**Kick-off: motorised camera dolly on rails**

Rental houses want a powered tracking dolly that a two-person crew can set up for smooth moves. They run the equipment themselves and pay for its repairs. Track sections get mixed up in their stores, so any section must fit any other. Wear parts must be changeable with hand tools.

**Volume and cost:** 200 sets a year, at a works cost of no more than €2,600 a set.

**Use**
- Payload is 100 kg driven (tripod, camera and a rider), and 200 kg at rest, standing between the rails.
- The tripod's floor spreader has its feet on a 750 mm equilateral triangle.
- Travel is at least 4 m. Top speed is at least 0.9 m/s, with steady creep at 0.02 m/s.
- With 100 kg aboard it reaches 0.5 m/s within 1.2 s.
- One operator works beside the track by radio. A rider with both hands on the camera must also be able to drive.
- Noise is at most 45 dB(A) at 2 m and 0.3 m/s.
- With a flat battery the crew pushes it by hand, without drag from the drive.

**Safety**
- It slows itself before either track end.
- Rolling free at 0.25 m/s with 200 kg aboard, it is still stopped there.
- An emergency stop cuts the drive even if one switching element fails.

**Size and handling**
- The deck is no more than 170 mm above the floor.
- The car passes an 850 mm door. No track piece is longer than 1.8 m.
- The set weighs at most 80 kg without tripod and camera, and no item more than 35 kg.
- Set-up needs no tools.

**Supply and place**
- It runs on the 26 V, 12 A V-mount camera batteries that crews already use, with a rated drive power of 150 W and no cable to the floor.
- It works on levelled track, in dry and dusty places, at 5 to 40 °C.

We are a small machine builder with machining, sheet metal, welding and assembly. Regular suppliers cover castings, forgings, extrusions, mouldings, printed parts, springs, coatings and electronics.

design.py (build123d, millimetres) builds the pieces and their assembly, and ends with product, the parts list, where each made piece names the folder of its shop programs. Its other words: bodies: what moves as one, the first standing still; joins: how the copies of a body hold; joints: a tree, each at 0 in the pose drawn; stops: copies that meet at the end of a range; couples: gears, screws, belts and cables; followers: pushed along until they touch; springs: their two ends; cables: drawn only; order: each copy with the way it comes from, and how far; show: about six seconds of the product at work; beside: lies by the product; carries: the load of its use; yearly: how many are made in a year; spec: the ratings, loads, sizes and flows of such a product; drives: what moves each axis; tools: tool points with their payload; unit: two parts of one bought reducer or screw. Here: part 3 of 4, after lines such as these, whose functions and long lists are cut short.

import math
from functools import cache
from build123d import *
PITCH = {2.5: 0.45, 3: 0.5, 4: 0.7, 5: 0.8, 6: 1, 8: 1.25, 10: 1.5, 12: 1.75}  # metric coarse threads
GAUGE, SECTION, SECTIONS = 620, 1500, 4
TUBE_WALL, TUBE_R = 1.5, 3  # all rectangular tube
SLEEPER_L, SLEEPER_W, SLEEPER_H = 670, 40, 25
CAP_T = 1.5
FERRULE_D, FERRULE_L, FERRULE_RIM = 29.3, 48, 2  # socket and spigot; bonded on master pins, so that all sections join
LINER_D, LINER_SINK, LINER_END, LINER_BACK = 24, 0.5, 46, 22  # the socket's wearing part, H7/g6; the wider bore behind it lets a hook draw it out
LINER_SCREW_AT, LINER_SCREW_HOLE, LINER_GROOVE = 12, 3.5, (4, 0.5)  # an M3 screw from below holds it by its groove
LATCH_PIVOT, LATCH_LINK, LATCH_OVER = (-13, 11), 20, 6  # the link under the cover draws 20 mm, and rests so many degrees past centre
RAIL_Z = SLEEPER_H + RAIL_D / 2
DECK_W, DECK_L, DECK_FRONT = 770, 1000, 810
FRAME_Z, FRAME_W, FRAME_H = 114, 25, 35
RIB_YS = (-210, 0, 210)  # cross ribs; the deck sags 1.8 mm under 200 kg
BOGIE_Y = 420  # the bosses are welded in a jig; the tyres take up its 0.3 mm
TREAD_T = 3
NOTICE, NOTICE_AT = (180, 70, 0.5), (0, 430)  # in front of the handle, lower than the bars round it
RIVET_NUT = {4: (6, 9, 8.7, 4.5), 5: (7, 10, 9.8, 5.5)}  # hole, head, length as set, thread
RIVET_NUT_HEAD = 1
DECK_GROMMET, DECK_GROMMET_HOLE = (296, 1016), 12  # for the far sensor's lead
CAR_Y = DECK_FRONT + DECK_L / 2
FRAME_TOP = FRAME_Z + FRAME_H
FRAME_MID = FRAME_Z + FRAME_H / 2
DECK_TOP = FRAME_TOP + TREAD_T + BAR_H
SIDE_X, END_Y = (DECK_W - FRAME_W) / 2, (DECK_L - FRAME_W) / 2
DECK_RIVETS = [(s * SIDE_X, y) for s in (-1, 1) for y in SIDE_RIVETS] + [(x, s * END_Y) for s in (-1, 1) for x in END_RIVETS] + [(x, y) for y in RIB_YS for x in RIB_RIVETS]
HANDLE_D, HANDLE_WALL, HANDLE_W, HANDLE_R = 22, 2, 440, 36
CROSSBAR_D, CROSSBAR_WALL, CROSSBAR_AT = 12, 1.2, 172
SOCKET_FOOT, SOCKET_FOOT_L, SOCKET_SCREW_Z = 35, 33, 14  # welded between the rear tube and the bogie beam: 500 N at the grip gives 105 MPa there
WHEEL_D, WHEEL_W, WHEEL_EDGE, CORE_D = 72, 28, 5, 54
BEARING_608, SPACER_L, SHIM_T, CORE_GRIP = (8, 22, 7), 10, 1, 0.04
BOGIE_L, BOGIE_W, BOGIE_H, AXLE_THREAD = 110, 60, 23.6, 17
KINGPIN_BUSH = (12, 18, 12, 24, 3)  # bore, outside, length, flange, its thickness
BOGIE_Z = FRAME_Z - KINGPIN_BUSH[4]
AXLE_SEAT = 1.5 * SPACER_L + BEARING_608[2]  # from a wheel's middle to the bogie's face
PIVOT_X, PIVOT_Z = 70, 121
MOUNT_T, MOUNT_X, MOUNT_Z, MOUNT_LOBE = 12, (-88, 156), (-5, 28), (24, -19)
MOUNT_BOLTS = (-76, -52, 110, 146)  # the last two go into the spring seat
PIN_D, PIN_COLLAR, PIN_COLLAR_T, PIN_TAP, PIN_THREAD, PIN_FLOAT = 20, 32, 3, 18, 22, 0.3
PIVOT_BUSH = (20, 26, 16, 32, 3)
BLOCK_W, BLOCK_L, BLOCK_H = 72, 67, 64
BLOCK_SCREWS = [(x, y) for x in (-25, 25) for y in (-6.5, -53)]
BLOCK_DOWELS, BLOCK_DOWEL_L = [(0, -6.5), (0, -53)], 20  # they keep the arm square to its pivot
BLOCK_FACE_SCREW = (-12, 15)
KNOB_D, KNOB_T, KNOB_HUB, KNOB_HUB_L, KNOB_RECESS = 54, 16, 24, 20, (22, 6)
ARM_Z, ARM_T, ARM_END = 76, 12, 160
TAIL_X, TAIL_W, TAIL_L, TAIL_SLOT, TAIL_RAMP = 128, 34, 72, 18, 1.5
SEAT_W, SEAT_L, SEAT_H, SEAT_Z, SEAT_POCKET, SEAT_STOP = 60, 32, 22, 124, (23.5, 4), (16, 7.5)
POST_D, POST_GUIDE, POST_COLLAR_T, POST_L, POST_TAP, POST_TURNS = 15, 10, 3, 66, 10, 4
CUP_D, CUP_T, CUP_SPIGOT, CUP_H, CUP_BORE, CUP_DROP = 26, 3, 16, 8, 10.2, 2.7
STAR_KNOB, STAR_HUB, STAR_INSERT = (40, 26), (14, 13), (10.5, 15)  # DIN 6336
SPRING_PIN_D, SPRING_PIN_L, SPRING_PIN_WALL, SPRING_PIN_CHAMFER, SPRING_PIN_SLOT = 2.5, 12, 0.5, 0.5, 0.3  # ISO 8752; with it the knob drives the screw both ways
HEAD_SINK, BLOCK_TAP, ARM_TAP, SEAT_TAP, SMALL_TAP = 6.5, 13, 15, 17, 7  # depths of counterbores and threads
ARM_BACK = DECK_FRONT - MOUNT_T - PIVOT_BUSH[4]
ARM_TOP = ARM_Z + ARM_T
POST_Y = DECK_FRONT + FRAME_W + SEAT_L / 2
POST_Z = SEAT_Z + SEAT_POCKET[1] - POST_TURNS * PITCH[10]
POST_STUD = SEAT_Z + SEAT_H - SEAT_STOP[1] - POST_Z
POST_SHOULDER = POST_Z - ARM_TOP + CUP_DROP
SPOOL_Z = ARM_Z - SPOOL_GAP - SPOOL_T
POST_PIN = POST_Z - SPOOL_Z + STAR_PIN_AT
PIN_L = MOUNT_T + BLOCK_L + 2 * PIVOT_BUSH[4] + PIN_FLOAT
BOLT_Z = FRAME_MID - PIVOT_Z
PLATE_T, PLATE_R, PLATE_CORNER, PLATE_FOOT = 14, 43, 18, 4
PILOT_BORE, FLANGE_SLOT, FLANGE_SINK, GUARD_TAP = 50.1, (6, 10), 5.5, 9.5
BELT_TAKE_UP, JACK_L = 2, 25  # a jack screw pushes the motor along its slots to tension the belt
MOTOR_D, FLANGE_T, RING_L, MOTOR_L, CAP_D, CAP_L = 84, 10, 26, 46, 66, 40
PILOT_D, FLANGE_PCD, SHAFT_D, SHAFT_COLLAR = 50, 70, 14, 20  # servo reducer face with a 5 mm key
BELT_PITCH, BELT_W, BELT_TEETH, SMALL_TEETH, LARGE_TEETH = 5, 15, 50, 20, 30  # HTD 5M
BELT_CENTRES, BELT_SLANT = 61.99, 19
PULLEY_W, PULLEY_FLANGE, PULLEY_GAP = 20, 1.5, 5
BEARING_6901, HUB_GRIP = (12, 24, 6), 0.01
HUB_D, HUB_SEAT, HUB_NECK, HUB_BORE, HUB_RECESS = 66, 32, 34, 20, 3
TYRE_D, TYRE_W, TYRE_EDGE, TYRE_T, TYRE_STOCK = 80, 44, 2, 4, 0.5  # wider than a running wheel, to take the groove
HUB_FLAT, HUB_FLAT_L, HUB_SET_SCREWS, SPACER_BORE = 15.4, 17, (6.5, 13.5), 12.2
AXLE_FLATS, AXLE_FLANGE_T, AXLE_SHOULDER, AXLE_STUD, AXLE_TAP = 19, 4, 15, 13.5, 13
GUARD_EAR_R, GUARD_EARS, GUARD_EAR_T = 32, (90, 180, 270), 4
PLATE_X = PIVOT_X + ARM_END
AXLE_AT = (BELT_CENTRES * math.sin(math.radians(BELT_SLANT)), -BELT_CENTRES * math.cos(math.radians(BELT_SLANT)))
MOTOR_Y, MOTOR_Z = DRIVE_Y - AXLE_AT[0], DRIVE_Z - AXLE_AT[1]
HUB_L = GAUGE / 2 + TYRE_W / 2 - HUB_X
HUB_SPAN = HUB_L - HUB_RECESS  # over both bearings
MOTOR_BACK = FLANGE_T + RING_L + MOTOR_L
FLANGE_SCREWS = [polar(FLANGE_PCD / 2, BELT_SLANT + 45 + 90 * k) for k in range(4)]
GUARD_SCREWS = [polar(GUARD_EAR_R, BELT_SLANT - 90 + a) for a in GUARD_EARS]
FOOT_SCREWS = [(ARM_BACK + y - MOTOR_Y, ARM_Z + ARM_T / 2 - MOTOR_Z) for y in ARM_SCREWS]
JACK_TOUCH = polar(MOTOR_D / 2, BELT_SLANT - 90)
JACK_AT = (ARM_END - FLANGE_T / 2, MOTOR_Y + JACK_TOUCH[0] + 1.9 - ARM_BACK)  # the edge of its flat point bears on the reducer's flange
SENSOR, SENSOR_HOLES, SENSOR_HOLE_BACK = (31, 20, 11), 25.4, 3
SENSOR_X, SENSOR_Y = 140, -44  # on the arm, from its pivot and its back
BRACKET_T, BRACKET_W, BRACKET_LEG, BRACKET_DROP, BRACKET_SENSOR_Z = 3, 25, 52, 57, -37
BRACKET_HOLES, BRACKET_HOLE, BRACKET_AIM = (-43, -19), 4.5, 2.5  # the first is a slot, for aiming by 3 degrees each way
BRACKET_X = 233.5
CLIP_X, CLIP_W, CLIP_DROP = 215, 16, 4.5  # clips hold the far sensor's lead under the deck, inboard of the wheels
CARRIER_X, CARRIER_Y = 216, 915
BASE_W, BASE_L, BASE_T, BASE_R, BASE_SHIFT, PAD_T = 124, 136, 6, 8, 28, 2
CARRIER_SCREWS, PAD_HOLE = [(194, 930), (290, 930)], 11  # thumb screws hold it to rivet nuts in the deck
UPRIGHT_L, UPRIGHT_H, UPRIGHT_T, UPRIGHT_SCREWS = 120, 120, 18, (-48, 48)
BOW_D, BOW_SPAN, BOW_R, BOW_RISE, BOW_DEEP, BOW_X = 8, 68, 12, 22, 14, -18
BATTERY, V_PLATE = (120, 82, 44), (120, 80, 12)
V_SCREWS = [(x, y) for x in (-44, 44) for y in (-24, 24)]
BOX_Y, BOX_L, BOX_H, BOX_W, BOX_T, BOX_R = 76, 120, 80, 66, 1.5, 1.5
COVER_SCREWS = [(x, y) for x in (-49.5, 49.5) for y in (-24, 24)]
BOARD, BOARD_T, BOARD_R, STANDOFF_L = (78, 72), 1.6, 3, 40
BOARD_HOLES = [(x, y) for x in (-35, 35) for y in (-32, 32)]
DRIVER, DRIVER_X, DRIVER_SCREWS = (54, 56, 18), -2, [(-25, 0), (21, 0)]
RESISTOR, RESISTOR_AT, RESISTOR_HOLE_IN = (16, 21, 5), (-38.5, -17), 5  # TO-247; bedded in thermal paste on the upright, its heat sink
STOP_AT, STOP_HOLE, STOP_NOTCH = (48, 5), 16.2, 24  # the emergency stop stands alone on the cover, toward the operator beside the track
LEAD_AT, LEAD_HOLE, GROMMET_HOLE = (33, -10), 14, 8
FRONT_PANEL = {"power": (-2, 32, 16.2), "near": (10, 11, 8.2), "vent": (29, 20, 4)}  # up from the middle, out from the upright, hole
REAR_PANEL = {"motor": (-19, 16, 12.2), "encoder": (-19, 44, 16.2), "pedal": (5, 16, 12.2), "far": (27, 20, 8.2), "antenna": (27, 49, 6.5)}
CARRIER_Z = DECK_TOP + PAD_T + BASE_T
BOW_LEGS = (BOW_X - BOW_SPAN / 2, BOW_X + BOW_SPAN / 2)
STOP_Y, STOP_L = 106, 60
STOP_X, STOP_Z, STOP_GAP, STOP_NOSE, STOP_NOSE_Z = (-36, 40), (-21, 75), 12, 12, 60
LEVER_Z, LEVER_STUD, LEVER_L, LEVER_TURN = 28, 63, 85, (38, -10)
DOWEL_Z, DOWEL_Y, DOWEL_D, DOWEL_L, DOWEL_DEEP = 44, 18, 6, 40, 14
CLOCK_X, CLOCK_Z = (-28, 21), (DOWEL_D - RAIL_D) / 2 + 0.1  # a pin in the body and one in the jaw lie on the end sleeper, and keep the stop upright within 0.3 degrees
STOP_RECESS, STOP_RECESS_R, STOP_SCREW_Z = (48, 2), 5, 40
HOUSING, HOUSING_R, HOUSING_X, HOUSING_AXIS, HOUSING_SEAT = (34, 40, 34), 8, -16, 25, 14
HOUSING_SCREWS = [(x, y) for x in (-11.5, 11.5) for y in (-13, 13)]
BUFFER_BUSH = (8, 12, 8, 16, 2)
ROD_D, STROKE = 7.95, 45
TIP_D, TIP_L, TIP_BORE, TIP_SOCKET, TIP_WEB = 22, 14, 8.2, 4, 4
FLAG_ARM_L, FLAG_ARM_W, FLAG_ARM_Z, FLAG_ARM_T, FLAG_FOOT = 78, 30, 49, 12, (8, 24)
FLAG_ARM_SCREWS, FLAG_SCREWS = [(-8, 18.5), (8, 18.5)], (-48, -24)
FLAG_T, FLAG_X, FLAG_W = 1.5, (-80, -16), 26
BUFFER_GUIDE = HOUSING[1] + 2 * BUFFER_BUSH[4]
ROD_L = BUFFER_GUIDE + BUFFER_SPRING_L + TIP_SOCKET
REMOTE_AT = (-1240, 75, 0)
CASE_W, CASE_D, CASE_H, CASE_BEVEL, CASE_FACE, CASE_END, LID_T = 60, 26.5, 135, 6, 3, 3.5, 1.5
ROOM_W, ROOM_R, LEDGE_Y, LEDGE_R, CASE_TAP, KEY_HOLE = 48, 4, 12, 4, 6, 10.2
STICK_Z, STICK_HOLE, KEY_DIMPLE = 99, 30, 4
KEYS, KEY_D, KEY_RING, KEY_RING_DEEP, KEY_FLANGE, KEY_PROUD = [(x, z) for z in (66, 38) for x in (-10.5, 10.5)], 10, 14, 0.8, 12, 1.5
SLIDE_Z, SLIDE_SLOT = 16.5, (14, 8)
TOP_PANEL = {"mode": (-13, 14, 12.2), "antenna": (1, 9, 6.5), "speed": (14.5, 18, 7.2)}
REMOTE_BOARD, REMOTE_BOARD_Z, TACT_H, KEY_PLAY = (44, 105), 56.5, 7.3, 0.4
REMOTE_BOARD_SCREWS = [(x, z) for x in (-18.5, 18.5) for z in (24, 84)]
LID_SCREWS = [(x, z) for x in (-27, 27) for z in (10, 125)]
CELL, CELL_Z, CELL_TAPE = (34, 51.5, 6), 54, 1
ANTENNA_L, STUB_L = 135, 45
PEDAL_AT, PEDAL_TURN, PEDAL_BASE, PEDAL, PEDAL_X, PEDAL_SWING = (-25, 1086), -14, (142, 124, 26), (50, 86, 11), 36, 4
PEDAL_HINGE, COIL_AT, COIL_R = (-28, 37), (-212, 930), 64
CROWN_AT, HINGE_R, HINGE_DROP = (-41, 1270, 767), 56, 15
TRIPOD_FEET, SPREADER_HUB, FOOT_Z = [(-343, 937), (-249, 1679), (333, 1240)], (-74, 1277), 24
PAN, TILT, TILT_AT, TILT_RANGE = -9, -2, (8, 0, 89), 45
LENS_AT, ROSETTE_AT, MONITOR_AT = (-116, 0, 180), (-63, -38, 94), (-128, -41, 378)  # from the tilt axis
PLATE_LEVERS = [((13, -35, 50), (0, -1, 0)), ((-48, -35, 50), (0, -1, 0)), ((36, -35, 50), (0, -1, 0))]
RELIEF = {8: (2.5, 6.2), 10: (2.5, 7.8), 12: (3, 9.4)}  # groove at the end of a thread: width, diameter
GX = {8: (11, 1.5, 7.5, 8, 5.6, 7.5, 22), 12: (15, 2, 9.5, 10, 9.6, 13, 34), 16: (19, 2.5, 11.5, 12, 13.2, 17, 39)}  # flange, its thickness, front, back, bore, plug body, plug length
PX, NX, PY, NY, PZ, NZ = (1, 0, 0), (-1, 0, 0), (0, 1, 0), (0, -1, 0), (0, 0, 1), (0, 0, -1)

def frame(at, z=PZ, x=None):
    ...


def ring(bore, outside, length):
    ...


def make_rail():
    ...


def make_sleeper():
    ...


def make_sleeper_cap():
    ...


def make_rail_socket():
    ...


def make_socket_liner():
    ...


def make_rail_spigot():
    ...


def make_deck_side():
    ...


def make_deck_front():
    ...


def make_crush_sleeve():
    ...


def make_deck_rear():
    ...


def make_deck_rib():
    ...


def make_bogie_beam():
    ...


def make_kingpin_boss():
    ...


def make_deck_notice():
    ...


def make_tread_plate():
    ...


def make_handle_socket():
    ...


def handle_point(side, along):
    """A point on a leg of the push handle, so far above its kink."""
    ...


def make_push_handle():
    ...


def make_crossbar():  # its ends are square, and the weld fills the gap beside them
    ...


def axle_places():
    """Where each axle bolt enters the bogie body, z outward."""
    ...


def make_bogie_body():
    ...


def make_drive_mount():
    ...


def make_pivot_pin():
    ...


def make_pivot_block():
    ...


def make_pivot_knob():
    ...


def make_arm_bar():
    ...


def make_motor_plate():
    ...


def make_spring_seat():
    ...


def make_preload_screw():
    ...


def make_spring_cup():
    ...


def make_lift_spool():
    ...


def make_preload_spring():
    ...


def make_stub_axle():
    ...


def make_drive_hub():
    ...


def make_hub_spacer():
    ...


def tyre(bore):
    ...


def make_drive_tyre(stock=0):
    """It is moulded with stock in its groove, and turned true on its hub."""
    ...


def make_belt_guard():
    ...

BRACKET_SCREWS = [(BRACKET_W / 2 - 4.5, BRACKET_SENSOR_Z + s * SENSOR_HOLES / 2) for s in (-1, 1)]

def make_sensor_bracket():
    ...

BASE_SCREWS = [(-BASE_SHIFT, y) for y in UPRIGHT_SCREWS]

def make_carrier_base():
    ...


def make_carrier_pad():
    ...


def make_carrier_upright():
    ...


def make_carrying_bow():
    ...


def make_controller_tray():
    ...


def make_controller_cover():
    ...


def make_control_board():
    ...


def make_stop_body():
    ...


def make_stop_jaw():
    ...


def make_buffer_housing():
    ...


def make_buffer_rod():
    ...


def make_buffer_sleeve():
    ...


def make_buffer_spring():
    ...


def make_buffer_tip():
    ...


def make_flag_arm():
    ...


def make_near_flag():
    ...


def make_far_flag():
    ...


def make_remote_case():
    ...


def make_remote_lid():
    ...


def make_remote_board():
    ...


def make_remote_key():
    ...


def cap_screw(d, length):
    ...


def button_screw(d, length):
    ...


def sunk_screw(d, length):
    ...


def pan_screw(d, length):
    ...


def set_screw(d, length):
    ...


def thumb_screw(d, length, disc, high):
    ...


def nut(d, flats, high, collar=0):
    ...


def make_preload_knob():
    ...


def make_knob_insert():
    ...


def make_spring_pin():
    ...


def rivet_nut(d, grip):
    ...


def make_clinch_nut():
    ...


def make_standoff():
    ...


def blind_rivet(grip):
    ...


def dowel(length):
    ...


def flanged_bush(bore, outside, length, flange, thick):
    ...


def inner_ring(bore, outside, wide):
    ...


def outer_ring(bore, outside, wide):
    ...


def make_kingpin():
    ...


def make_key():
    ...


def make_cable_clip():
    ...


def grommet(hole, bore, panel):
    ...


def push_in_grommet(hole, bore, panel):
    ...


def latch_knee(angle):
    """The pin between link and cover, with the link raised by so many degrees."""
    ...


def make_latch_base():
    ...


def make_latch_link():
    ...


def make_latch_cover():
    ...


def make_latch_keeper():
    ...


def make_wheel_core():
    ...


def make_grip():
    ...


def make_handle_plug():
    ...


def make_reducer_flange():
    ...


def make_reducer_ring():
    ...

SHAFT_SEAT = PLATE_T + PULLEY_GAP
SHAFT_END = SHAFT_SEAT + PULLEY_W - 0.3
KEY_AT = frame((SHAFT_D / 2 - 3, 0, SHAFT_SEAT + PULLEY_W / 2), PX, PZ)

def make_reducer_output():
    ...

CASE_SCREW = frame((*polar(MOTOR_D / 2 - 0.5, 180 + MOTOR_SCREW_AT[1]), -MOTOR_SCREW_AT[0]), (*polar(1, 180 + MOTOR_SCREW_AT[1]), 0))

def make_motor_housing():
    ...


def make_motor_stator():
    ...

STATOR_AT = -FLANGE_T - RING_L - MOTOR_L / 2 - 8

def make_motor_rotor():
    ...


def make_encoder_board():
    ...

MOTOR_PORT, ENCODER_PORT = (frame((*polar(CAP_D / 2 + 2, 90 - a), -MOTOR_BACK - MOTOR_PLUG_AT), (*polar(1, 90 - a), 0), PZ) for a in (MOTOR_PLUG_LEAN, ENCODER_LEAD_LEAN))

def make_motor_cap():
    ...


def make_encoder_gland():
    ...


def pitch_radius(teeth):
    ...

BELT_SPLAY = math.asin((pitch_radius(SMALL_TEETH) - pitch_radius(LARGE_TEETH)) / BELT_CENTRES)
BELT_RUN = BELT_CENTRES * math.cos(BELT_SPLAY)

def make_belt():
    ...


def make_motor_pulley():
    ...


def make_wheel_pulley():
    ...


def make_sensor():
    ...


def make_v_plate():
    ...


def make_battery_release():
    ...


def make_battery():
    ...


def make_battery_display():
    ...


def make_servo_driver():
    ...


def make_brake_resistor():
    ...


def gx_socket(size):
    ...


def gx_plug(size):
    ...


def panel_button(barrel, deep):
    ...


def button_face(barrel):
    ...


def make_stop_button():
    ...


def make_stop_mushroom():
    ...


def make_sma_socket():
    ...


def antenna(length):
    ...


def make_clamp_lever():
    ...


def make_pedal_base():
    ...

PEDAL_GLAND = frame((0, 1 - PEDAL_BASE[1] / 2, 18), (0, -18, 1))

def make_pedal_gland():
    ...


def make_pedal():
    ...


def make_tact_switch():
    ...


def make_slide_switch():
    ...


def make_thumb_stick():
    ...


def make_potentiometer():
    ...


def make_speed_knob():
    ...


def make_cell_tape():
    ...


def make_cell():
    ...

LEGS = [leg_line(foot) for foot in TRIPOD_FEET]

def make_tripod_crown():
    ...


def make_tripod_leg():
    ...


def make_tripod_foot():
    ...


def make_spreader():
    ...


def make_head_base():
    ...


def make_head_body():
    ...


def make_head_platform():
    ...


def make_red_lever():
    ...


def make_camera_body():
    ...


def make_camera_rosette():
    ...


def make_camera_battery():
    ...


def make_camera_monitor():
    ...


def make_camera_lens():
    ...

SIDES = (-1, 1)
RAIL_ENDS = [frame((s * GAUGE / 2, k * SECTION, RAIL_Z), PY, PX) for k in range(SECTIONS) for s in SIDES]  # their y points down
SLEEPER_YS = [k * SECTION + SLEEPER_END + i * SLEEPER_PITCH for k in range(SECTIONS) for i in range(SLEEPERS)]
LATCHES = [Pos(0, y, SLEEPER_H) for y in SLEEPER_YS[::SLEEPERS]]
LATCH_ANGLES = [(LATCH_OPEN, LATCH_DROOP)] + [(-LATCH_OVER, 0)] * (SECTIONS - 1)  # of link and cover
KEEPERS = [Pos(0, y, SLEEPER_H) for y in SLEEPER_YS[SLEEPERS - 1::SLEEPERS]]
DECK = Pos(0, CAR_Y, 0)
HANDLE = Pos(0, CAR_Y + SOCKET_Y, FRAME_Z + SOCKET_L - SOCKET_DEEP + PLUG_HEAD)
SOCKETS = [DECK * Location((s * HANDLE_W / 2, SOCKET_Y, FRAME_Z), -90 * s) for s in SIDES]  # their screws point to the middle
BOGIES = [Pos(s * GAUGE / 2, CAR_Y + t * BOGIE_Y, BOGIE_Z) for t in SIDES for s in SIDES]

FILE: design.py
WHEELS = [bogie * axle * Pos(0, 0, AXLE_SEAT) for bogie in BOGIES for axle in axle_places()]
WHEEL_BEARINGS = [wheel * Pos(0, 0, z) for wheel in WHEELS for z in (-SPACER_L / 2 - BEARING_608[2], SPACER_L / 2)]
WHEEL_FACE = SPACER_L / 2 + BEARING_608[2]
CLIPS = [(CLIP_X, CAR_Y + y, z) for y, z in [*[(y, FRAME_Z) for y in RIB_YS], (BOGIE_Y, FRAME_TOP - SLEEPER_H)]]

MOUNT = frame((PIVOT_X, DECK_FRONT, PIVOT_Z), NY, PX)
ARM = Pos(PIVOT_X, ARM_BACK, ARM_Z)
POST = Pos(PIVOT_X + TAIL_X, POST_Y, 0)
MOTOR = frame((PLATE_X, MOTOR_Y, MOTOR_Z), PX, PY)
BELT = MOTOR * Location((0, 0, SHAFT_SEAT), BELT_SLANT - 90)
OUTPUT = MOTOR * Rot(0, 0, BELT_SLANT - math.degrees(BELT_SPLAY) + 180 / SMALL_TEETH)  # each pulley's grooves take the belt's teeth
HUB = BELT * Location((BELT_CENTRES, 0, 0), 90 - math.degrees(BELT_SPLAY + (BELT_PITCH / 2 - BELT_RUN) / pitch_radius(LARGE_TEETH)))
HUB_BEARINGS = [HUB, HUB * Pos(0, 0, HUB_SPAN - BEARING_6901[2])]
BRACKET = Pos(BRACKET_X, CAR_Y + END_Y, FRAME_Z - RIVET_NUT_HEAD)
SENSORS = [ARM * Pos(SENSOR_X, SENSOR_Y, ARM_T), BRACKET * frame((0, BRACKET_SCREWS[0][0] - SENSOR[1] / 2 + SENSOR_HOLE_BACK, BRACKET_SENSOR_Z), NX, NZ)]
SENSOR_FIXINGS = [Pos(s * SENSOR_HOLES / 2, SENSOR_HOLE_BACK - SENSOR[1] / 2, SENSOR[2]) for s in SIDES]

BASE = Pos(CARRIER_X + BASE_SHIFT, CARRIER_Y, CARRIER_Z - BASE_T)
UPRIGHT = frame((CARRIER_X - UPRIGHT_T / 2, CARRIER_Y, CARRIER_Z), PX, PY)
BOX = UPRIGHT * Pos(0, BOX_Y, UPRIGHT_T)
V_MOUNT = UPRIGHT * frame((0, BOX_Y, 0), NZ, PX)
BOARD_TOP = BOX_T + STANDOFF_L + BOARD_T
PANEL = {name: BOX * frame((s * BOX_L / 2, y, z), (s, 0, 0), PY) for s, panel in zip(SIDES, (FRONT_PANEL, REAR_PANEL)) for name, (y, z, _) in panel.items()}
PANEL["stop"] = BOX * Pos(*STOP_AT, BOX_W)
BEHIND = Pos(0, 0, -BOX_T)  # from a panel's face to its back
PLUGS = {name: PANEL[name] * BEHIND * Pos(0, 0, 1) for name in ("motor", "encoder", "pedal", "near", "far")}
PLUGS["motor cap"] = MOTOR * MOTOR_PORT * Pos(0, 0, -3)

STOPS = [Pos(GAUGE / 2, y, RAIL_Z) for y in (STOP_Y, SECTIONS * SECTION - STOP_Y)]
HOUSINGS = [stop * Pos(HOUSING_X, 0, STOP_Z[1]) for stop in STOPS]
BUFFERS = [housing * frame((0, s * BUFFER_GUIDE / 2, HOUSING_AXIS), (0, -s, 0)) for s, housing in zip(SIDES, HOUSINGS)]
FLAG_ARMS = [stop * Pos(STOP_X[0] + STOP_RECESS[1], 0, FLAG_ARM_Z) for stop in STOPS]

REMOTE = Pos(REMOTE_AT)
REMOTE_PCB = REMOTE * frame((0, LEDGE_Y + BOARD_T, REMOTE_BOARD_Z), NY, PX)
REMOTE_TOP = {name: REMOTE * Location((x, y, CASE_H), 90) for name, (x, y, _) in TOP_PANEL.items()}
UNDER_TOP = Pos(0, 0, -CASE_END)
REMOTE_CELL = REMOTE * frame((0, CASE_D - CELL_TAPE, CELL_Z), NY, PX)

FOOT_SWITCH = Location((*PEDAL_AT, DECK_TOP), PEDAL_TURN)
PEDALS = [FOOT_SWITCH * Pos(s * PEDAL_X, *PEDAL_HINGE) for s in SIDES]
HEAD = Location(CROWN_AT, PAN)
CAMERA = HEAD * Pos(TILT_AT) * Rot(0, TILT, 0)


def on_remote_board(x, z, lift=0):
    return REMOTE * frame((x, LEDGE_Y - lift, z), NY, PX)


if __name__ == "__main__":
    assembly = Compound(children=[
        *[end * Pos(0, 0, FERRULE_RIM) * make_rail() for end in RAIL_ENDS],  # Rail
        *[Pos(0, y, SLEEPER_H / 2) * make_sleeper() for y in SLEEPER_YS],  # Sleeper
        *[frame((s * (SLEEPER_L / 2 - CAP_T), y, SLEEPER_H / 2), (s, 0, 0), PY) * make_sleeper_cap() for y in SLEEPER_YS for s in SIDES],  # Sleeper cap
        *[end * make_rail_socket() for end in RAIL_ENDS],  # Rail socket
        *[end * make_socket_liner() for end in RAIL_ENDS],  # Socket liner
        *[end * frame((0, LINER_D / 2 - LINER_GROOVE[1] + 4, LINER_SCREW_AT), PY) * set_screw(3, 4) for end in RAIL_ENDS],  # Liner screw
        *[end * Pos(0, 0, SECTION) * make_rail_spigot() for end in RAIL_ENDS],  # Rail spigot
        *[at * make_latch_base() for at in LATCHES],  # Latch base
        *[at * Pos(0, *LATCH_PIVOT) * Rot(link, 0, 0) * make_latch_link() for at, (link, _) in zip(LATCHES, LATCH_ANGLES)],  # Latch link
        *[at * Pos(0, *latch_knee(link)) * Rot(cover, 0, 0) * make_latch_cover() for at, (link, cover) in zip(LATCHES, LATCH_ANGLES)],  # Latch cover
        *[at * make_latch_keeper() for at in KEEPERS],  # Latch keeper
        *[DECK * Location((s * SIDE_X, 0, FRAME_MID), -90 * s) * make_deck_side() for s in SIDES],  # Deck side
        DECK * Location((0, -END_Y, FRAME_MID), 180) * make_deck_front(),  # Deck front-1
        DECK * Pos(0, END_Y, FRAME_MID) * make_deck_rear(),  # Deck rear-1
        *[DECK * Pos(0, y, FRAME_MID) * make_deck_rib() for y in RIB_YS],  # Deck rib
        *[DECK * Pos(0, s * BOGIE_Y, FRAME_TOP - SLEEPER_H / 2) * make_bogie_beam() for s in SIDES],  # Bogie beam
        *[at * Pos(0, 0, FRAME_Z - BOGIE_Z) * make_kingpin_boss() for at in BOGIES],  # Kingpin boss
        *[at * make_handle_socket() for at in SOCKETS],  # Handle socket
        DECK * Pos(0, 0, FRAME_TOP) * make_tread_plate(),  # Tread plate-1
        DECK * Pos(*NOTICE_AT, FRAME_TOP + TREAD_T) * make_deck_notice(),  # Deck notice-1
        *[DECK * Pos(x, y, FRAME_TOP + TREAD_T) * blind_rivet(TREAD_T + TUBE_WALL) for x, y in DECK_RIVETS],  # Deck rivet
        *[Pos(x, y, FRAME_TOP + TREAD_T) * rivet_nut(5, TREAD_T) for x, y in CARRIER_SCREWS],  # Deck nut
        Pos(*DECK_GROMMET, FRAME_TOP + TREAD_T) * push_in_grommet(DECK_GROMMET_HOLE, 7, TREAD_T),  # Deck grommet-1
        HANDLE * make_push_handle(),  # Push handle-1
        HANDLE * frame(handle_point(-1, CROSSBAR_AT), PX) * Pos(0, 0, HANDLE_D / 2) * make_crossbar(),  # Crossbar-1
        HANDLE * make_grip(),  # Foam grip-1
        *[HANDLE * Pos(s * HANDLE_W / 2, 0, 0) * make_handle_plug() for s in SIDES],  # Handle plug
        *[at * frame((0, -HANDLE_D / 2 - 12, SOCKET_SCREW_Z), NY) * thumb_screw(6, 12, 5, 15) for at in SOCKETS],  # Handle screw
        *[at * make_bogie_body() for at in BOGIES],  # Bogie body
        *[at * end * flanged_bush(*KINGPIN_BUSH) for at in BOGIES for end in (Pos(), frame((0, 0, -BOGIE_H), NZ))],  # Kingpin bush
        *[at * frame((0, 0, FRAME_Z - BOGIE_Z), NZ) * make_kingpin() for at in BOGIES],  # Kingpin
        *[at * tyre(CORE_D) for at in WHEELS],  # Wheel tyre
        *[at * make_wheel_core() for at in WHEELS],  # Wheel core
        *[at * outer_ring(*BEARING_608) for at in WHEEL_BEARINGS],  # Wheel bearing outer ring
        *[at * inner_ring(*BEARING_608) for at in WHEEL_BEARINGS],  # Wheel bearing inner ring
        *[at * Pos(0, 0, z) * ring(8.1, 12, SPACER_L) for at in WHEELS for z in (-AXLE_SEAT, -SPACER_L / 2)],  # Wheel spacer
        *[at * Pos(0, 0, WHEEL_FACE) * ring(8, 12, SHIM_T) for at in WHEELS],  # Wheel washer
        *[at * Pos(0, 0, WHEEL_FACE + SHIM_T) * button_screw(8, 50) for at in WHEELS],  # Wheel bolt
        MOUNT * make_drive_mount(),  # Drive mount-1
        MOUNT * make_pivot_pin(),  # Pivot pin-1
        MOUNT * frame((0, 0, 0), NZ) * sunk_screw(10, 25),  # Pin screw-1
        *[MOUNT * Pos(x, BOLT_Z, -FRAME_W) * make_crush_sleeve() for x in MOUNT_BOLTS],  # Crush sleeve
        *[MOUNT * Pos(x, BOLT_Z, MOUNT_T - HEAD_SINK) * cap_screw(6, 40) for x in MOUNT_BOLTS],  # Mount bolt
        *[MOUNT * frame((x, BOLT_Z, -FRAME_W), NZ) * ring(6.4, 12, 1.6) for x in MOUNT_BOLTS[:2]],  # Mount washer
        *[MOUNT * frame((x, BOLT_Z, -FRAME_W - 1.6), NZ) * nut(6, 10, 5.2, 1.8) for x in MOUNT_BOLTS[:2]],  # Mount nut
        POST * Pos(0, 0, SEAT_Z) * make_spring_seat(),  # Spring seat-1
        POST * Pos(0, 0, POST_Z) * make_preload_screw(),  # Preload screw-1
        POST * Pos(0, 0, POST_Z + POST_STUD) * ring(5.3, 15, 1),  # Preload stop washer-1
        POST * Pos(0, 0, POST_Z + POST_STUD + 1) * button_screw(5, 8),  # Preload stop screw-1
        POST * Pos(0, 0, ARM_TOP + CUP_T) * make_preload_spring(),  # Preload spring-1
        POST * Pos(0, 0, ARM_TOP) * make_spring_cup(),  # Spring cup-1
        POST * Pos(0, 0, SPOOL_Z) * make_lift_spool(),  # Lift spool-1
        POST * frame((0, 0, SPOOL_Z), NZ, NX) * make_preload_knob(),  # Preload knob-1
        POST * frame((0, 0, SPOOL_Z), NZ, NX) * make_knob_insert(),  # Preload knob insert-1
        POST * frame((SPRING_PIN_L / 2, 0, POST_Z - POST_PIN), PX, PZ) * make_spring_pin(),  # Preload knob pin-1
        MOUNT * Pos(0, 0, PIN_L) * make_pivot_knob(),  # Pivot knob-1
        ARM * make_arm_bar(),  # Arm bar-1
        ARM * Pos(0, 0, ARM_T) * make_pivot_block(),  # Pivot block-1
        *[ARM * frame((0, y, PIVOT_Z - ARM_Z), way) * flanged_bush(*PIVOT_BUSH) for y, way in ((0, PY), (-BLOCK_L, NY))],  # Pivot bush
        *[ARM * frame((x, y, HEAD_SINK), NZ) * cap_screw(6, 16) for x, y in BLOCK_SCREWS],  # Block screw
        *[ARM * Pos(x, y, 0) * dowel(BLOCK_DOWEL_L) for x, y in BLOCK_DOWELS],  # Block dowel
        ARM * frame((BLOCK_FACE_SCREW[0], -BLOCK_L, ARM_T + BLOCK_FACE_SCREW[1]), NY) * button_screw(3, 6),  # Block face screw-1
        ARM * frame((*JACK_AT, MOTOR_Z + JACK_TOUCH[1] - JACK_L - ARM_Z), NZ) * set_screw(5, JACK_L),  # Jack screw-1
        MOTOR * make_motor_plate(),  # Motor plate-1
        *[MOTOR * Pos(x, y, PLATE_T - HEAD_SINK) * cap_screw(6, 20) for x, y in FOOT_SCREWS],  # Plate screw
        *[MOTOR * Pos(x, y, PLATE_T - FLANGE_SINK) * cap_screw(5, 16) for x, y in FLANGE_SCREWS],  # Motor screw
        MOTOR * make_reducer_flange(),  # Reducer flange-1
        MOTOR * make_reducer_ring(),  # Reducer ring gear-1
        MOTOR * Pos(0, 0, -FLANGE_T) * ring(SHAFT_COLLAR + 0.06, 42, 12),  # Reducer bearing-1
        OUTPUT * make_reducer_output(),  # Reducer output-1
        MOTOR * make_motor_housing(),  # Motor housing-1
        MOTOR * Pos(0, 0, STATOR_AT) * make_motor_stator(),  # Motor stator-1
        MOTOR * make_motor_rotor(),  # Motor rotor-1
        *[MOTOR * Pos(0, 0, z) * ring(*BEARING_608) for z in (-MOTOR_BACK, -FLANGE_T - RING_L - BEARING_608[2])],  # Rotor bearing
        MOTOR * Pos(0, 0, -MOTOR_BACK - 11) * make_encoder_board(),  # Motor encoder-1
        MOTOR * make_motor_cap(),  # Motor cap-1
        MOTOR * CASE_SCREW * button_screw(4, 3),  # Motor case screw-1
        MOTOR * ENCODER_PORT * make_encoder_gland(),  # Encoder gland-1
        OUTPUT * KEY_AT * make_key(),  # Shaft key-1
        OUTPUT * Pos(0, 0, SHAFT_SEAT) * make_motor_pulley(),  # Motor pulley-1

        OUTPUT * Pos(0, 0, SHAFT_SEAT + PULLEY_W) * ring(5.3, 20, 1.2),  # Pulley washer-1
        OUTPUT * Pos(0, 0, SHAFT_SEAT + PULLEY_W + 1.2) * button_screw(5, 10),  # Pulley screw-1
        BELT * Pos(0, 0, PULLEY_W / 2) * make_belt(),  # Toothed belt-1
        MOTOR * Pos(*AXLE_AT, PLATE_T) * make_stub_axle(),  # Stub axle-1
        HUB * make_drive_hub(),  # Drive hub-1
        HUB * Pos(0, 0, HUB_L - TYRE_W / 2) * make_drive_tyre(),  # Drive tyre-1
        HUB * make_wheel_pulley(),  # Wheel pulley-1
        *[HUB * frame((HUB_FLAT + 5, 0, z), PX) * set_screw(4, 5) for z in HUB_SET_SCREWS],  # Pulley set screw
        *[at * outer_ring(*BEARING_6901) for at in HUB_BEARINGS],  # Hub bearing outer ring
        *[at * inner_ring(*BEARING_6901) for at in HUB_BEARINGS],  # Hub bearing inner ring
        HUB * Pos(0, 0, BEARING_6901[2]) * make_hub_spacer(),  # Hub spacer-1
        HUB * Pos(0, 0, HUB_SPAN) * ring(8.4, 16, 1.6),  # Axle washer-1
        HUB * Pos(0, 0, HUB_SPAN + 1.6) * button_screw(8, 12),  # Axle screw-1
        BELT * Pos(0, 0, -PULLEY_GAP) * make_belt_guard(),  # Belt guard-1
        *[MOTOR * Pos(x, y, PLATE_T + GUARD_EAR_T) * button_screw(4, 12) for x, y in GUARD_SCREWS],  # Guard screw
        BRACKET * make_sensor_bracket(),  # Sensor bracket-1
        *[BRACKET * frame((x, 0, RIVET_NUT_HEAD), NZ) * rivet_nut(4, TUBE_WALL) for x in BRACKET_HOLES],  # Bracket nut
        *[BRACKET * frame((x, 0, -BRACKET_T), NZ) * button_screw(4, 12) for x in BRACKET_HOLES],  # Bracket screw
        *[at * make_sensor() for at in SENSORS],  # Limit sensor
        *[SENSORS[0] * at * button_screw(3, 16) for at in SENSOR_FIXINGS],  # Near sensor screw
        *[SENSORS[1] * at * button_screw(3, 14) for at in SENSOR_FIXINGS],  # Far sensor screw
        *[Pos(at) * make_cable_clip() for at in CLIPS],  # Cable clip
        BASE * make_carrier_base(),  # Carrier base-1
        BASE * Pos(0, 0, -PAD_T) * make_carrier_pad(),  # Carrier pad-1
        *[BASE * frame((x, y, 0), NZ) * sunk_screw(5, 16) for x, y in BASE_SCREWS],  # Base screw
        *[Pos(x, y, CARRIER_Z) * thumb_screw(5, 20, 4, 11.5) for x, y in CARRIER_SCREWS],  # Carrier screw
        UPRIGHT * make_carrier_upright(),  # Carrier upright-1
        UPRIGHT * Pos(BOW_X, UPRIGHT_H, UPRIGHT_T / 2) * make_carrying_bow(),  # Carrying bow-1
        *[UPRIGHT * Pos(x, UPRIGHT_H - BOW_DEEP / 2, (UPRIGHT_T + BOW_D) / 2 + 4) * set_screw(4, 4) for x in BOW_LEGS],  # Bow set screw
        V_MOUNT * make_v_plate(),  # Battery plate-1
        V_MOUNT * make_battery_release(),  # Battery release-1
        *[V_MOUNT * Pos(x, y, V_PLATE[2] - 4) * sunk_screw(4, 16) for x, y in V_SCREWS],  # Battery plate screw
        V_MOUNT * make_battery(),  # Battery-1
        V_MOUNT * make_battery_display(),  # Battery gauge-1
        BOX * make_controller_tray(),  # Controller tray-1
        *[BOX * frame((x, y, BOX_W - 2 * BOX_T), NZ) * make_clinch_nut() for x, y in COVER_SCREWS],  # Clinch nut
        BOX * Pos(*LEAD_AT, BOX_T) * grommet(GROMMET_HOLE, 5, BOX_T),  # Grommet-1
        BOX * Pos(DRIVER_X, 0, BOX_T) * make_servo_driver(),  # Servo driver-1
        *[BOX * Pos(x, y, BOX_T + 3) * button_screw(3, 10) for x, y in DRIVER_SCREWS],  # Driver screw
        BOX * Pos(*RESISTOR_AT, 0) * make_brake_resistor(),  # Brake resistor-1
        BOX * Pos(*RESISTOR_AT, RESISTOR[2]) * button_screw(3, 10),  # Resistor screw-1
        *[BOX * Pos(x, y, BOX_T) * make_standoff() for x, y in BOARD_HOLES],  # Standoff
        BOX * Pos(0, 0, BOARD_TOP - BOARD_T) * make_control_board(),  # Control board-1
        *[BOX * Pos(x, y, BOARD_TOP) * button_screw(3, 6) for x, y in BOARD_HOLES],  # Board screw
        BOX * make_controller_cover(),  # Controller cover-1
        *[BOX * Pos(x, y, BOX_W) * button_screw(3, 6) for x, y in COVER_SCREWS],  # Cover screw
        PANEL["power"] * panel_button(16, 26),  # Power button-1
        PANEL["power"] * button_face(16),  # Power button lens-1
        PANEL["stop"] * make_stop_button(),  # Emergency stop-1
        PANEL["stop"] * make_stop_mushroom(),  # Emergency stop head-1
        *[PANEL[name] * BEHIND * Pos(0, 0, -2) * nut(16, 18, 2) for name in ("power", "stop")],  # Button nut
        PANEL["motor"] * BEHIND * gx_socket(12),  # Motor socket-1
        PANEL["motor"] * nut(12, 14, 2),  # Motor socket nut-1
        PANEL["encoder"] * BEHIND * gx_socket(16),  # Encoder socket-1
        PANEL["encoder"] * nut(16, 18, 2),  # Large socket nut-1
        PANEL["pedal"] * BEHIND * gx_socket(12),  # Pedal socket-1
        PANEL["pedal"] * nut(12, 14, 2),  # Pedal socket nut-1
        *[PANEL[name] * BEHIND * gx_socket(8) for name in ("near", "far")],  # Sensor socket
        *[PANEL[name] * nut(8, 10, 2) for name in ("near", "far")],  # Sensor socket nut
        *[PLUGS[name] * gx_plug(12) for name in ("motor", "motor cap")],  # Motor plug
        PLUGS["encoder"] * gx_plug(16),  # Encoder plug-1
        PLUGS["pedal"] * gx_plug(12),  # Pedal plug-1
        *[PLUGS[name] * gx_plug(8) for name in ("near", "far")],  # Sensor plug
        *[at * make_sma_socket() for at in (PANEL["antenna"] * BEHIND, REMOTE_TOP["antenna"] * UNDER_TOP)],  # Antenna socket
        *[at * nut(6.35, 8, 1.6) for at in (PANEL["antenna"], REMOTE_TOP["antenna"])],  # Antenna nut
        PANEL["antenna"] * BEHIND * antenna(STUB_L),  # Stub antenna-1
        *[at * make_stop_body() for at in STOPS],  # Stop body
        *[at * make_stop_jaw() for at in STOPS],  # Stop jaw
        *[at * frame((-STOP_GAP / 2 - DOWEL_DEEP, s * DOWEL_Y, DOWEL_Z), PX) * dowel(DOWEL_L) for at in STOPS for s in SIDES],  # Jaw dowel
        *[at * frame((x, s * (STOP_L / 2 - DOWEL_DEEP), CLOCK_Z), (0, s, 0)) * dowel(DOWEL_L) for at, s in zip(STOPS, SIDES) for x in CLOCK_X],  # Clocking pin
        *[at * frame((STOP_X[0], 0, STOP_SCREW_Z), NX) * button_screw(5, 8) for at in STOPS],  # Stop face screw
        *[at * frame((STOP_X[1], 0, LEVER_Z), PX, PZ) * Rot(0, 0, -turn) * make_clamp_lever() for at, turn in zip(STOPS, LEVER_TURN)],  # Clamping lever
        *[at * make_buffer_housing() for at in HOUSINGS],  # Buffer housing
        *[at * Pos(x, y, HOUSING_SEAT) * cap_screw(4, 20) for at in HOUSINGS for x, y in HOUSING_SCREWS],  # Housing screw
        *[at * frame((0, s * HOUSING[1] / 2, HOUSING_AXIS), (0, s, 0)) * flanged_bush(*BUFFER_BUSH) for at in HOUSINGS for s in SIDES],  # Buffer bush
        *[at * make_buffer_rod() for at in BUFFERS],  # Buffer rod
        *[at * Pos(0, 0, BUFFER_GUIDE + STROKE) * make_buffer_sleeve() for at in BUFFERS],  # Buffer sleeve
        *[at * Pos(0, 0, BUFFER_GUIDE) * make_buffer_spring() for at in BUFFERS],  # Buffer spring
        *[at * Pos(0, 0, ROD_L - TIP_SOCKET) * make_buffer_tip() for at in BUFFERS],  # Buffer tip
        *[at * Pos(0, 0, -1) * ring(5.3, 15, 1) for at in BUFFERS],  # Rod washer
        *[at * frame((0, 0, -1), NZ) * cap_screw(5, 10) for at in BUFFERS],  # Rod screw
        *[at * Pos(0, 0, ROD_L + TIP_WEB) * cap_screw(5, 12) for at in BUFFERS],  # Tip screw
        *[at * make_flag_arm() for at in FLAG_ARMS],  # Flag arm
        *[at * frame((-FLAG_FOOT[0], y, z), NX) * cap_screw(5, 16) for at in FLAG_ARMS for y, z in FLAG_ARM_SCREWS],  # Flag arm screw
        FLAG_ARMS[0] * Pos(0, 0, FLAG_ARM_T) * make_near_flag(),  # Near flag-1
        FLAG_ARMS[1] * Pos(0, 0, FLAG_ARM_T) * make_far_flag(),  # Far flag-1
        *[at * Pos(x, 0, FLAG_ARM_T + FLAG_T) * thumb_screw(4, 10, 3.5, 9.5) for at in FLAG_ARMS for x in FLAG_SCREWS],  # Flag screw
        REMOTE * make_remote_case(),  # Remote case-1
        REMOTE * frame((0, CASE_D + LID_T, 0), NY, PX) * make_remote_lid(),  # Remote lid-1
        *[REMOTE * frame((x, CASE_D + LID_T, z), PY) * pan_screw(2.5, 6) for x, z in LID_SCREWS],  # Lid screw
        REMOTE_PCB * make_remote_board(),  # Remote board-1
        *[REMOTE * frame((x, LEDGE_Y + BOARD_T, z), PY) * pan_screw(2.5, 6) for x, z in REMOTE_BOARD_SCREWS],  # Remote board screw
        *[on_remote_board(x, z) * make_tact_switch() for x, z in KEYS],  # Key switch
        *[on_remote_board(x, z, TACT_H) * make_remote_key() for x, z in KEYS],  # Remote key
        on_remote_board(0, SLIDE_Z) * make_slide_switch(),  # Slide switch-1
        on_remote_board(0, STICK_Z) * make_thumb_stick(),  # Thumb stick-1
        REMOTE_TOP["mode"] * panel_button(12, 18),  # Mode button-1
        REMOTE_TOP["mode"] * button_face(12),  # Mode button face-1
        REMOTE_TOP["mode"] * UNDER_TOP * Pos(0, 0, -2) * nut(12, 14, 2),  # Mode button nut-1
        REMOTE_TOP["speed"] * UNDER_TOP * make_potentiometer(),  # Speed potentiometer-1
        REMOTE_TOP["speed"] * nut(7, 10, 2),  # Potentiometer nut-1
        REMOTE_TOP["speed"] * UNDER_TOP * make_speed_knob(),  # Speed knob-1
        REMOTE_TOP["antenna"] * UNDER_TOP * antenna(ANTENNA_L),  # Remote antenna-1
        REMOTE_CELL * make_cell_tape(),  # Cell tape-1
        REMOTE_CELL * make_cell(),  # Remote cell-1
        FOOT_SWITCH * make_pedal_base(),  # Foot switch base-1
        FOOT_SWITCH * PEDAL_GLAND * make_pedal_gland(),  # Foot switch gland-1
        PEDALS[0] * make_pedal(),  # Reverse pedal-1
        PEDALS[1] * make_pedal(),  # Forward pedal-1
        Pos(*SPREADER_HUB, DECK_TOP) * make_spreader(),  # Tripod spreader-1
        *[at * Pos(0, 0, length) * make_tripod_foot() for at, length in LEGS],  # Tripod foot
        *[at * make_tripod_leg() for at, _ in LEGS],  # Tripod leg
        Pos(CROWN_AT) * make_tripod_crown(),  # Tripod crown-1
        HEAD * make_head_base(),  # Head base-1
        HEAD * make_head_body(),  # Head body-1
        CAMERA * make_head_platform(),  # Head platform-1
        *[CAMERA * frame(at, way, PX) * make_red_lever() for at, way in PLATE_LEVERS],  # Plate lever
        CAMERA * make_camera_body(),  # Camera body-1
        CAMERA * frame(ROSETTE_AT, NY) * make_camera_rosette(),  # Camera rosette-1
        CAMERA * frame(LENS_AT, NX, PZ) * make_camera_lens(),  # Camera lens-1
        CAMERA * make_camera_battery(),  # Camera battery-1
        CAMERA * Pos(MONITOR_AT) * make_camera_monitor(),  # Camera monitor-1
    ])


# ---------------------------------------------------------------- the product


def one(*names, n=1):
    return [f"{name}-{n}" for name in names]


def copies(name, count, lot=0):
    """So many copies in a row; lot 1 is the next as many."""
    return [f"{name}-{lot * count + k}" for k in range(1, count + 1)]


def spot(at, x=0, y=0, z=0):
    return [round(c, 3) for c in (at * Pos(x, y, z)).position]


def way(at, axis=PZ):
    return [round(c, 6) for c in (at * Pos(axis)).position - at.position]


def made(name, material, finish, **more):
    return {name: {"folder": name.lower().replace(" ", "_"), "material": material, "finish": finish, **more}}


def bought(name, sold_as, finish=None, material=None, grams=None, **more):
    given = {"finish": finish, "material": material, "grams": grams}
    return {name: {"bought": sold_as, **{key: value for key, value in given.items() if value}, **more}}


def thread(male, d, start, end, pitch=None, at=Pos()):
    return {"male": male, "d": d, "pitch": pitch or PITCH[d], "from": spot(at, z=start), "to": spot(at, z=end)}


def put(pieces, towards, travel, **more):
    return {"put": [pieces] if isinstance(pieces, str) else pieces, "from": list(towards), "travel": travel, **more}


def group(name, first, *steps):
    return {"group": name, "steps": [{"put": [first] if isinstance(first, str) else first}, *steps]}


def hinge(name, on, at, axis=PZ, **more):
    return {"name": name, "type": "hinge", "on": on, "moves": name, "at": spot(at), "axis": way(at, axis), **more}


def lead(d, start, points, end, body="car", finish="black rubber"):
    """A cable from one terminal (its z points out) through the points to another; a point may name its own body."""
    run = [start, *points, end]
    bodies = [p[0] if isinstance(p, tuple) and isinstance(p[0], str) else body for p in run]
    run = [p[1] if isinstance(p, tuple) and isinstance(p[0], str) else p for p in run]
    xyz = [p.position if isinstance(p, Location) else Vector(*p) for p in run]
    ways = [way(run[0]), *[((c - b).normalized() + (b - a).normalized()).normalized() for a, b, c in zip(xyz, xyz[1:], xyz[2:])], way(run[-1], NZ)]
    return {"d": d, "finish": finish, "through": [[on, [round(c, 2) for c in p], [round(c, 3) for c in w]] for on, p, w in zip(bodies, xyz, ways)]}


STAINLESS, FREE_STAINLESS, ALUMINIUM, SHEET_ALUMINIUM = "stainless steel 304", "stainless steel 303", "aluminium 6061-T6", "aluminium 5052-H32"
ANODISED, GUNMETAL = "#141416 anodised", "#4a4c52 anodised"
BLACK, RUBBER, PLASTIC, NICKEL = "#141416 paint", "black rubber", "#17171a plastic", "chrome"
GEAR_MOTOR = "brushless servo motor 24 V 150 W 7.8 A 3000 rpm 0.48 N m with 1000-line encoder and 7:1 planetary reducer, 84 mm"
SKATE_WHEEL = "skate wheel 72 x 28, 85A urethane on a nylon core, for 608 bearings"
RIVET = "stainless blind rivet 4 x 8, dome, A2, grip 3 to 5"
DRAW_LATCH = "stainless concealed over-centre draw latch 44 x 100, weld-on, 1500 N"
STAR = "star knob 40, M8 threaded bush, DIN 6336"
V_PLATE_UNIT = "V-mount battery plate 26 V 12 A, with latch and leads"
V_BATTERY = "V-mount lithium-ion battery 26 V 155 Wh 12 A, with protection board, thermistor and charge gauge"
DOUBLE_PEDAL = "double foot switch, two momentary pedals, 250 V 10 A, with gland"
POWER_BUTTON = "stainless latching push button 16 mm, 3 A, with a blue lamp for 24 V"
STOP_BUTTON = "one-piece emergency stop button 16 mm, 30 mm mushroom, twist release, 2 NC, 3 A"
MODE_BUTTON = "stainless momentary push button 12 mm, 2 A"
POTENTIOMETER = "panel potentiometer 9 mm, 10 k linear, M7 bush, 6 mm knurled shaft"
SMA_SOCKET = "SMA bulkhead socket, 1/4-36, with U.FL pigtail"
TRIPOD = "video tripod kit: twin-tube legs, floor spreader, and a fluid head with pan and tilt brakes"
CINE_CAMERA = "shoulder cine camera with zoom lens, monitor and battery"


def gx_socket_entry(name, size, pins, rating):
    sold_as = f"GX aviation connector, {size} mm panel socket, {pins} pins, 125 V, {rating} A"
    return bought(name, sold_as, NICKEL, "zinc", size - 6, threads=[thread(True, size, 0, GX[size][2], 1)])


def gx_plug_entry(name, size, pins, rating):
    sold_as = f"GX aviation plug GX{size}-{pins}, {pins} contacts, {size / 2 - 1:.0f} mm cable, {200 if size == 16 else 125} V, {rating} A"
    return bought(name, sold_as, NICKEL, "zinc", size, threads=[thread(False, size, 3.5, GX[size][2] - 1, 1)])


def rivet_nut_entry(name, d, grams):
    length, threaded = RIVET_NUT[d][2:]
    return bought(name, f"blind rivet nut M{d}, flat head, sheet 0.5-3, steel", "zinc steel", "steel", grams, set=True, threads=[thread(False, d, threaded - length, -length)])


def panel_nut_entry(name, sold_as, d, pitch, high=2):
    return bought(name, sold_as, NICKEL, "brass", round(0.05 * d * high - 0.2, 1), threads=[thread(False, d, 0, high, pitch)])


PIECES = {
    **made("Rail", STAINLESS, "chrome"),  # polished, not plated, as is the handle
    **made("Sleeper", STAINLESS, STAINLESS),
    **made("Sleeper cap", STAINLESS, STAINLESS),
    **made("Rail socket", "brass C360", "brass"),
    **made("Socket liner", "brass C360", "brass"),
    **bought("Liner screw", "ISO4026 M3x4"),
    **made("Rail spigot", FREE_STAINLESS, STAINLESS),
    **bought("Latch base", DRAW_LATCH, STAINLESS, STAINLESS, 24),
    **bought("Latch link", DRAW_LATCH, STAINLESS, STAINLESS, 9),
    **bought("Latch cover", DRAW_LATCH, STAINLESS, STAINLESS, 77),
    **bought("Latch keeper", "stainless keeper plate 24 wide for a draw latch, weld-on", STAINLESS, STAINLESS, 13),
    **made("Deck side", STAINLESS, STAINLESS),
    **made("Deck front", STAINLESS, STAINLESS),
    **made("Deck rear", STAINLESS, STAINLESS),
    **made("Deck rib", STAINLESS, STAINLESS),
    **made("Bogie beam", STAINLESS, STAINLESS),
    **made("Kingpin boss", STAINLESS, STAINLESS),
    **made("Handle socket", STAINLESS, STAINLESS),
    **made("Tread plate", SHEET_ALUMINIUM, "aluminium"),  # two yellow lines are painted on it over the rails; they aren't drawn
    **bought("Deck notice", "printed aluminium notice plate 180 x 70 x 0.5, self-adhesive", "#f0c020 paint", "aluminium", 17),
    **bought("Deck rivet", RIVET, STAINLESS, STAINLESS, 1.2, set=True),
    **rivet_nut_entry("Deck nut", 5, 2),
    **bought("Deck grommet", "push-in rubber grommet for a 12 mm hole, 12 x 7, 3 mm panel", RUBBER, "rubber", 0.8, flexible=True),
    **made("Push handle", STAINLESS, "chrome"),
    **made("Crossbar", STAINLESS, "chrome"),
    **bought("Foam grip", "foam grip sleeve 22 x 30, 485 long", "black foam", "foam", 25),
    **bought("Handle plug", "ribbed end plug for 22 x 2 tube", PLASTIC, "LDPE", 2),
    **bought("Handle screw", "knurled thumb screw M6 x 12, with collar, head 24 x 15", "blackened steel", "steel", 28, threads=[thread(True, 6, 0, -12)]),
    **made("Bogie body", ALUMINIUM, ANODISED),
    **bought("Kingpin bush", "flanged sintered bush 12 x 18 x 12, flange 24 x 3", "bronze", "sintered bronze", 15),
    **bought("Kingpin", "shoulder screw 12 x 30, M10, ISO 7379, 12.9", "blackened steel", "steel", 49, threads=[thread(True, 10, -3, -16)]),
    **bought("Wheel tyre", SKATE_WHEEL, "#26262a rubber", "TPU", 58),
    **bought("Wheel core", SKATE_WHEEL, "#f08a10 plastic", "PA6", 42),
    **bought("Wheel bearing outer ring", "BEARING 608"),
    **bought("Wheel bearing inner ring", "BEARING 608"),
    **bought("Wheel spacer", "skate bearing spacer 8 x 12 x 10, steel", "zinc steel", "steel", 5),
    **bought("Wheel washer", "skate speed washer 8 x 12 x 1, steel", "zinc steel", "steel", 0.5),
    **bought("Wheel bolt", "ISO7380 M8x50"),
    **made("Drive mount", ALUMINIUM, ANODISED),
    **made("Pivot pin", FREE_STAINLESS, STAINLESS, threads=[thread(True, 12, PIN_L + RELIEF[12][0], PIN_L + PIN_THREAD)]),
    **bought("Pin screw", "ISO10642 M10x25"),
    **made("Crush sleeve", STAINLESS, STAINLESS),
    **bought("Mount bolt", "ISO4762 M6x40", "blackened steel"),
    **bought("Mount washer", "ISO7089 M6"),
    **bought("Mount nut", "ISO7040 M6"),
    **made("Spring seat", "brass C360", "brass", threads=[thread(False, 10, SEAT_POCKET[1], SEAT_H - SEAT_STOP[1])]),
    **made("Preload screw", FREE_STAINLESS, STAINLESS, threads=[thread(True, 10, RELIEF[10][0], POST_STUD), thread(True, 8, -POST_SHOULDER - RELIEF[8][0], -POST_L)]),
    **bought("Preload stop washer", "large or penny washer ISO7093 M5, 15 x 1, zinc steel", "zinc steel", "steel", 1.2),
    **bought("Preload stop screw", "ISO7380 M5x8"),
    **made("Preload spring", "spring steel", "blackened steel"),
    **made("Spring cup", "brass C360", "brass"),
    **made("Lift spool", "brass C360", "brass", threads=[thread(False, 8, 0, POST_Z - POST_SHOULDER - SPOOL_Z)]),
    **bought("Preload knob", STAR, PLASTIC, "PA6-GF30", 16.5),
    **bought("Preload knob insert", STAR, "zinc steel", "steel", 4, threads=[thread(False, 8, 0, STAR_INSERT[1] - 1)]),
    **bought("Preload knob pin", "slotted spring pin ISO 8752 2.5 x 12, heavy duty, 4.38 kN", "oiled spring steel", "spring steel", 0.274, flexible=True),
    **made("Pivot knob", ALUMINIUM, "aluminium", threads=[thread(False, 12, 0, KNOB_HUB_L + KNOB_T - KNOB_RECESS[1])]),
    **made("Arm bar", ALUMINIUM, ANODISED),
    **made("Pivot block", ALUMINIUM, ANODISED),
    **bought("Pivot bush", "flanged sintered bush 20 x 26 x 16, flange 32 x 3", "bronze", "sintered bronze", 29),
    **bought("Block screw", "ISO4762 M6x16", "blackened steel"),
    **bought("Block dowel", "ISO2338 6x20"),
    **bought("Block face screw", "ISO7380 M3x6"),
    **bought("Jack screw", "ISO4026 M5x25", "blackened steel"),
    **made("Motor plate", ALUMINIUM, ANODISED, threads=[thread(False, 10, 0, PLATE_T, at=Pos(*AXLE_AT))]),
    **bought("Plate screw", "ISO4762 M6x20", "blackened steel"),
    **bought("Motor screw", "ISO4762 M5x16", "blackened steel"),
    **bought("Reducer flange", GEAR_MOTOR, ANODISED, "aluminium", 122, threads=[thread(False, 5, 0, 1 - FLANGE_T, at=Pos(*xy)) for xy in FLANGE_SCREWS]),
    **bought("Reducer ring gear", GEAR_MOTOR, "#e4e6ea paint", "steel", 628),
    **bought("Reducer bearing", GEAR_MOTOR, "steel", "steel", 69),
    **bought("Reducer output", GEAR_MOTOR, "steel", "steel", 387, threads=[thread(False, 5, SHAFT_END, SHAFT_END - 12)]),
    **bought("Motor housing", GEAR_MOTOR, BLACK, "aluminium", 280, threads=[thread(False, 4, 0, -3.5, at=CASE_SCREW)]),
    **bought("Motor stator", GEAR_MOTOR, "copper", "steel", 520),
    **bought("Motor rotor", GEAR_MOTOR, "steel", "steel", 185),
    **bought("Rotor bearing", GEAR_MOTOR, "steel", "steel", 12),
    **bought("Motor encoder", GEAR_MOTOR, "green plastic", "FR4", 9),
    **bought("Motor cap", GEAR_MOTOR, BLACK, "aluminium", 80, threads=[thread(True, 12, 0, GX[12][2] - 4, 1, MOTOR_PORT)]),
    **bought("Motor case screw", GEAR_MOTOR, "zinc steel", "steel", 0.8, threads=[thread(True, 4, 0, -3)]),
    **bought("Encoder gland", GEAR_MOTOR, NICKEL, "brass", 9),
    **bought("Shaft key", "parallel key DIN6885 A 5 x 5 x 16, steel C45", "steel", "steel", 3),
    **bought("Motor pulley", "timing pulley HTD 5M, 20 teeth, 15 mm belt, one flange, 14 mm keyed bore", "aluminium", "aluminium", 28),
    **bought("Pulley washer", "large or penny washer M5, 20 x 1.2, zinc steel", "zinc steel", "steel", 2.8),
    **bought("Pulley screw", "ISO7380 M5x10"),
    **bought("Toothed belt", "timing belt HTD 250-5M-15", RUBBER, "rubber", 15),
    **made("Stub axle", FREE_STAINLESS, STAINLESS, threads=[thread(True, 10, -RELIEF[10][0], -AXLE_STUD)]),
    **made("Drive hub", ALUMINIUM, "#f07c10 anodised"),
    **made("Drive tyre", "TPU", "#26262a rubber"),
    **bought("Wheel pulley", "timing pulley HTD 5M, 30 teeth, 15 mm belt, one flange, 32 mm bore, two M4 set screws", "aluminium", "aluminium", 43,
             threads=[thread(False, 4, HUB_SEAT / 2, HUB_SEAT / 2 + 5, at=frame((0, 0, z), PX)) for z in HUB_SET_SCREWS]),
    **bought("Pulley set screw", "ISO4026 M4x5"),
    **bought("Hub bearing outer ring", "BEARING 6901"),
    **bought("Hub bearing inner ring", "BEARING 6901"),
    **made("Hub spacer", ALUMINIUM, "aluminium"),
    **bought("Axle washer", "ISO7089 M8"),
    **bought("Axle screw", "ISO7380 M8x12"),
    **made("Belt guard", "PA12", PLASTIC),
    **bought("Guard screw", "ISO7380 M4x12", "blackened steel"),
    **made("Sensor bracket", STAINLESS, STAINLESS),
    **rivet_nut_entry("Bracket nut", 4, 1.4),
    **bought("Bracket screw", "ISO7380 M4x12"),
    **bought("Limit sensor", "time-of-flight sensor 31 x 20 x 11, 3 degree beam, 12 to 30 V, NPN normally closed, 1.5 m range on black, with lead", PLASTIC, "PBT", 20),
    **bought("Near sensor screw", "ISO7380 M3x16"),
    **bought("Far sensor screw", "ISO7380 M3x14"),
    **bought("Cable clip", "self-adhesive cable clip 16 x 16, for a 3 mm lead", PLASTIC, "PA6", 0.7),
    **made("Carrier base", SHEET_ALUMINIUM, ANODISED),
    **made("Carrier pad", "rubber", RUBBER),
    **bought("Base screw", "ISO10642 M5x16"),
    **bought("Carrier screw", "knurled thumb screw M5 x 20, with collar, head 20 x 11.5", "blackened steel", "steel", 17, threads=[thread(True, 5, 0, -20)]),
    **made("Carrier upright", ALUMINIUM, ANODISED),
    **made("Carrying bow", "aluminium 6061-T4", ANODISED),
    **bought("Bow set screw", "ISO4026 M4x4"),
    **bought("Battery plate", V_PLATE_UNIT, PLASTIC, "PA6", 130),
    **bought("Battery release", V_PLATE_UNIT, "#e0301e plastic", "PA6", 0.7),
    **bought("Battery plate screw", "ISO10642 M4x16"),
    **bought("Battery", V_BATTERY, "#232427 plastic", "PC", 880),
    **bought("Battery gauge", V_BATTERY, "#4a1c1c plastic", "PC", 1),
    **made("Controller tray", SHEET_ALUMINIUM, BLACK),
    **bought("Clinch nut", "CLINCH M3"),
    **bought("Grommet", "rubber grommet for an 8 mm hole, 8 x 5, 1.5 mm panel", RUBBER, "rubber", 0.5, flexible=True),
    **bought("Servo driver", "brushless servo driver module 18 to 36 V, 8 A, 12 A peak, step and direction, encoder input, alarm output", "blackened steel", "aluminium", 70),
    **bought("Driver screw", "ISO7380 M3x10"),
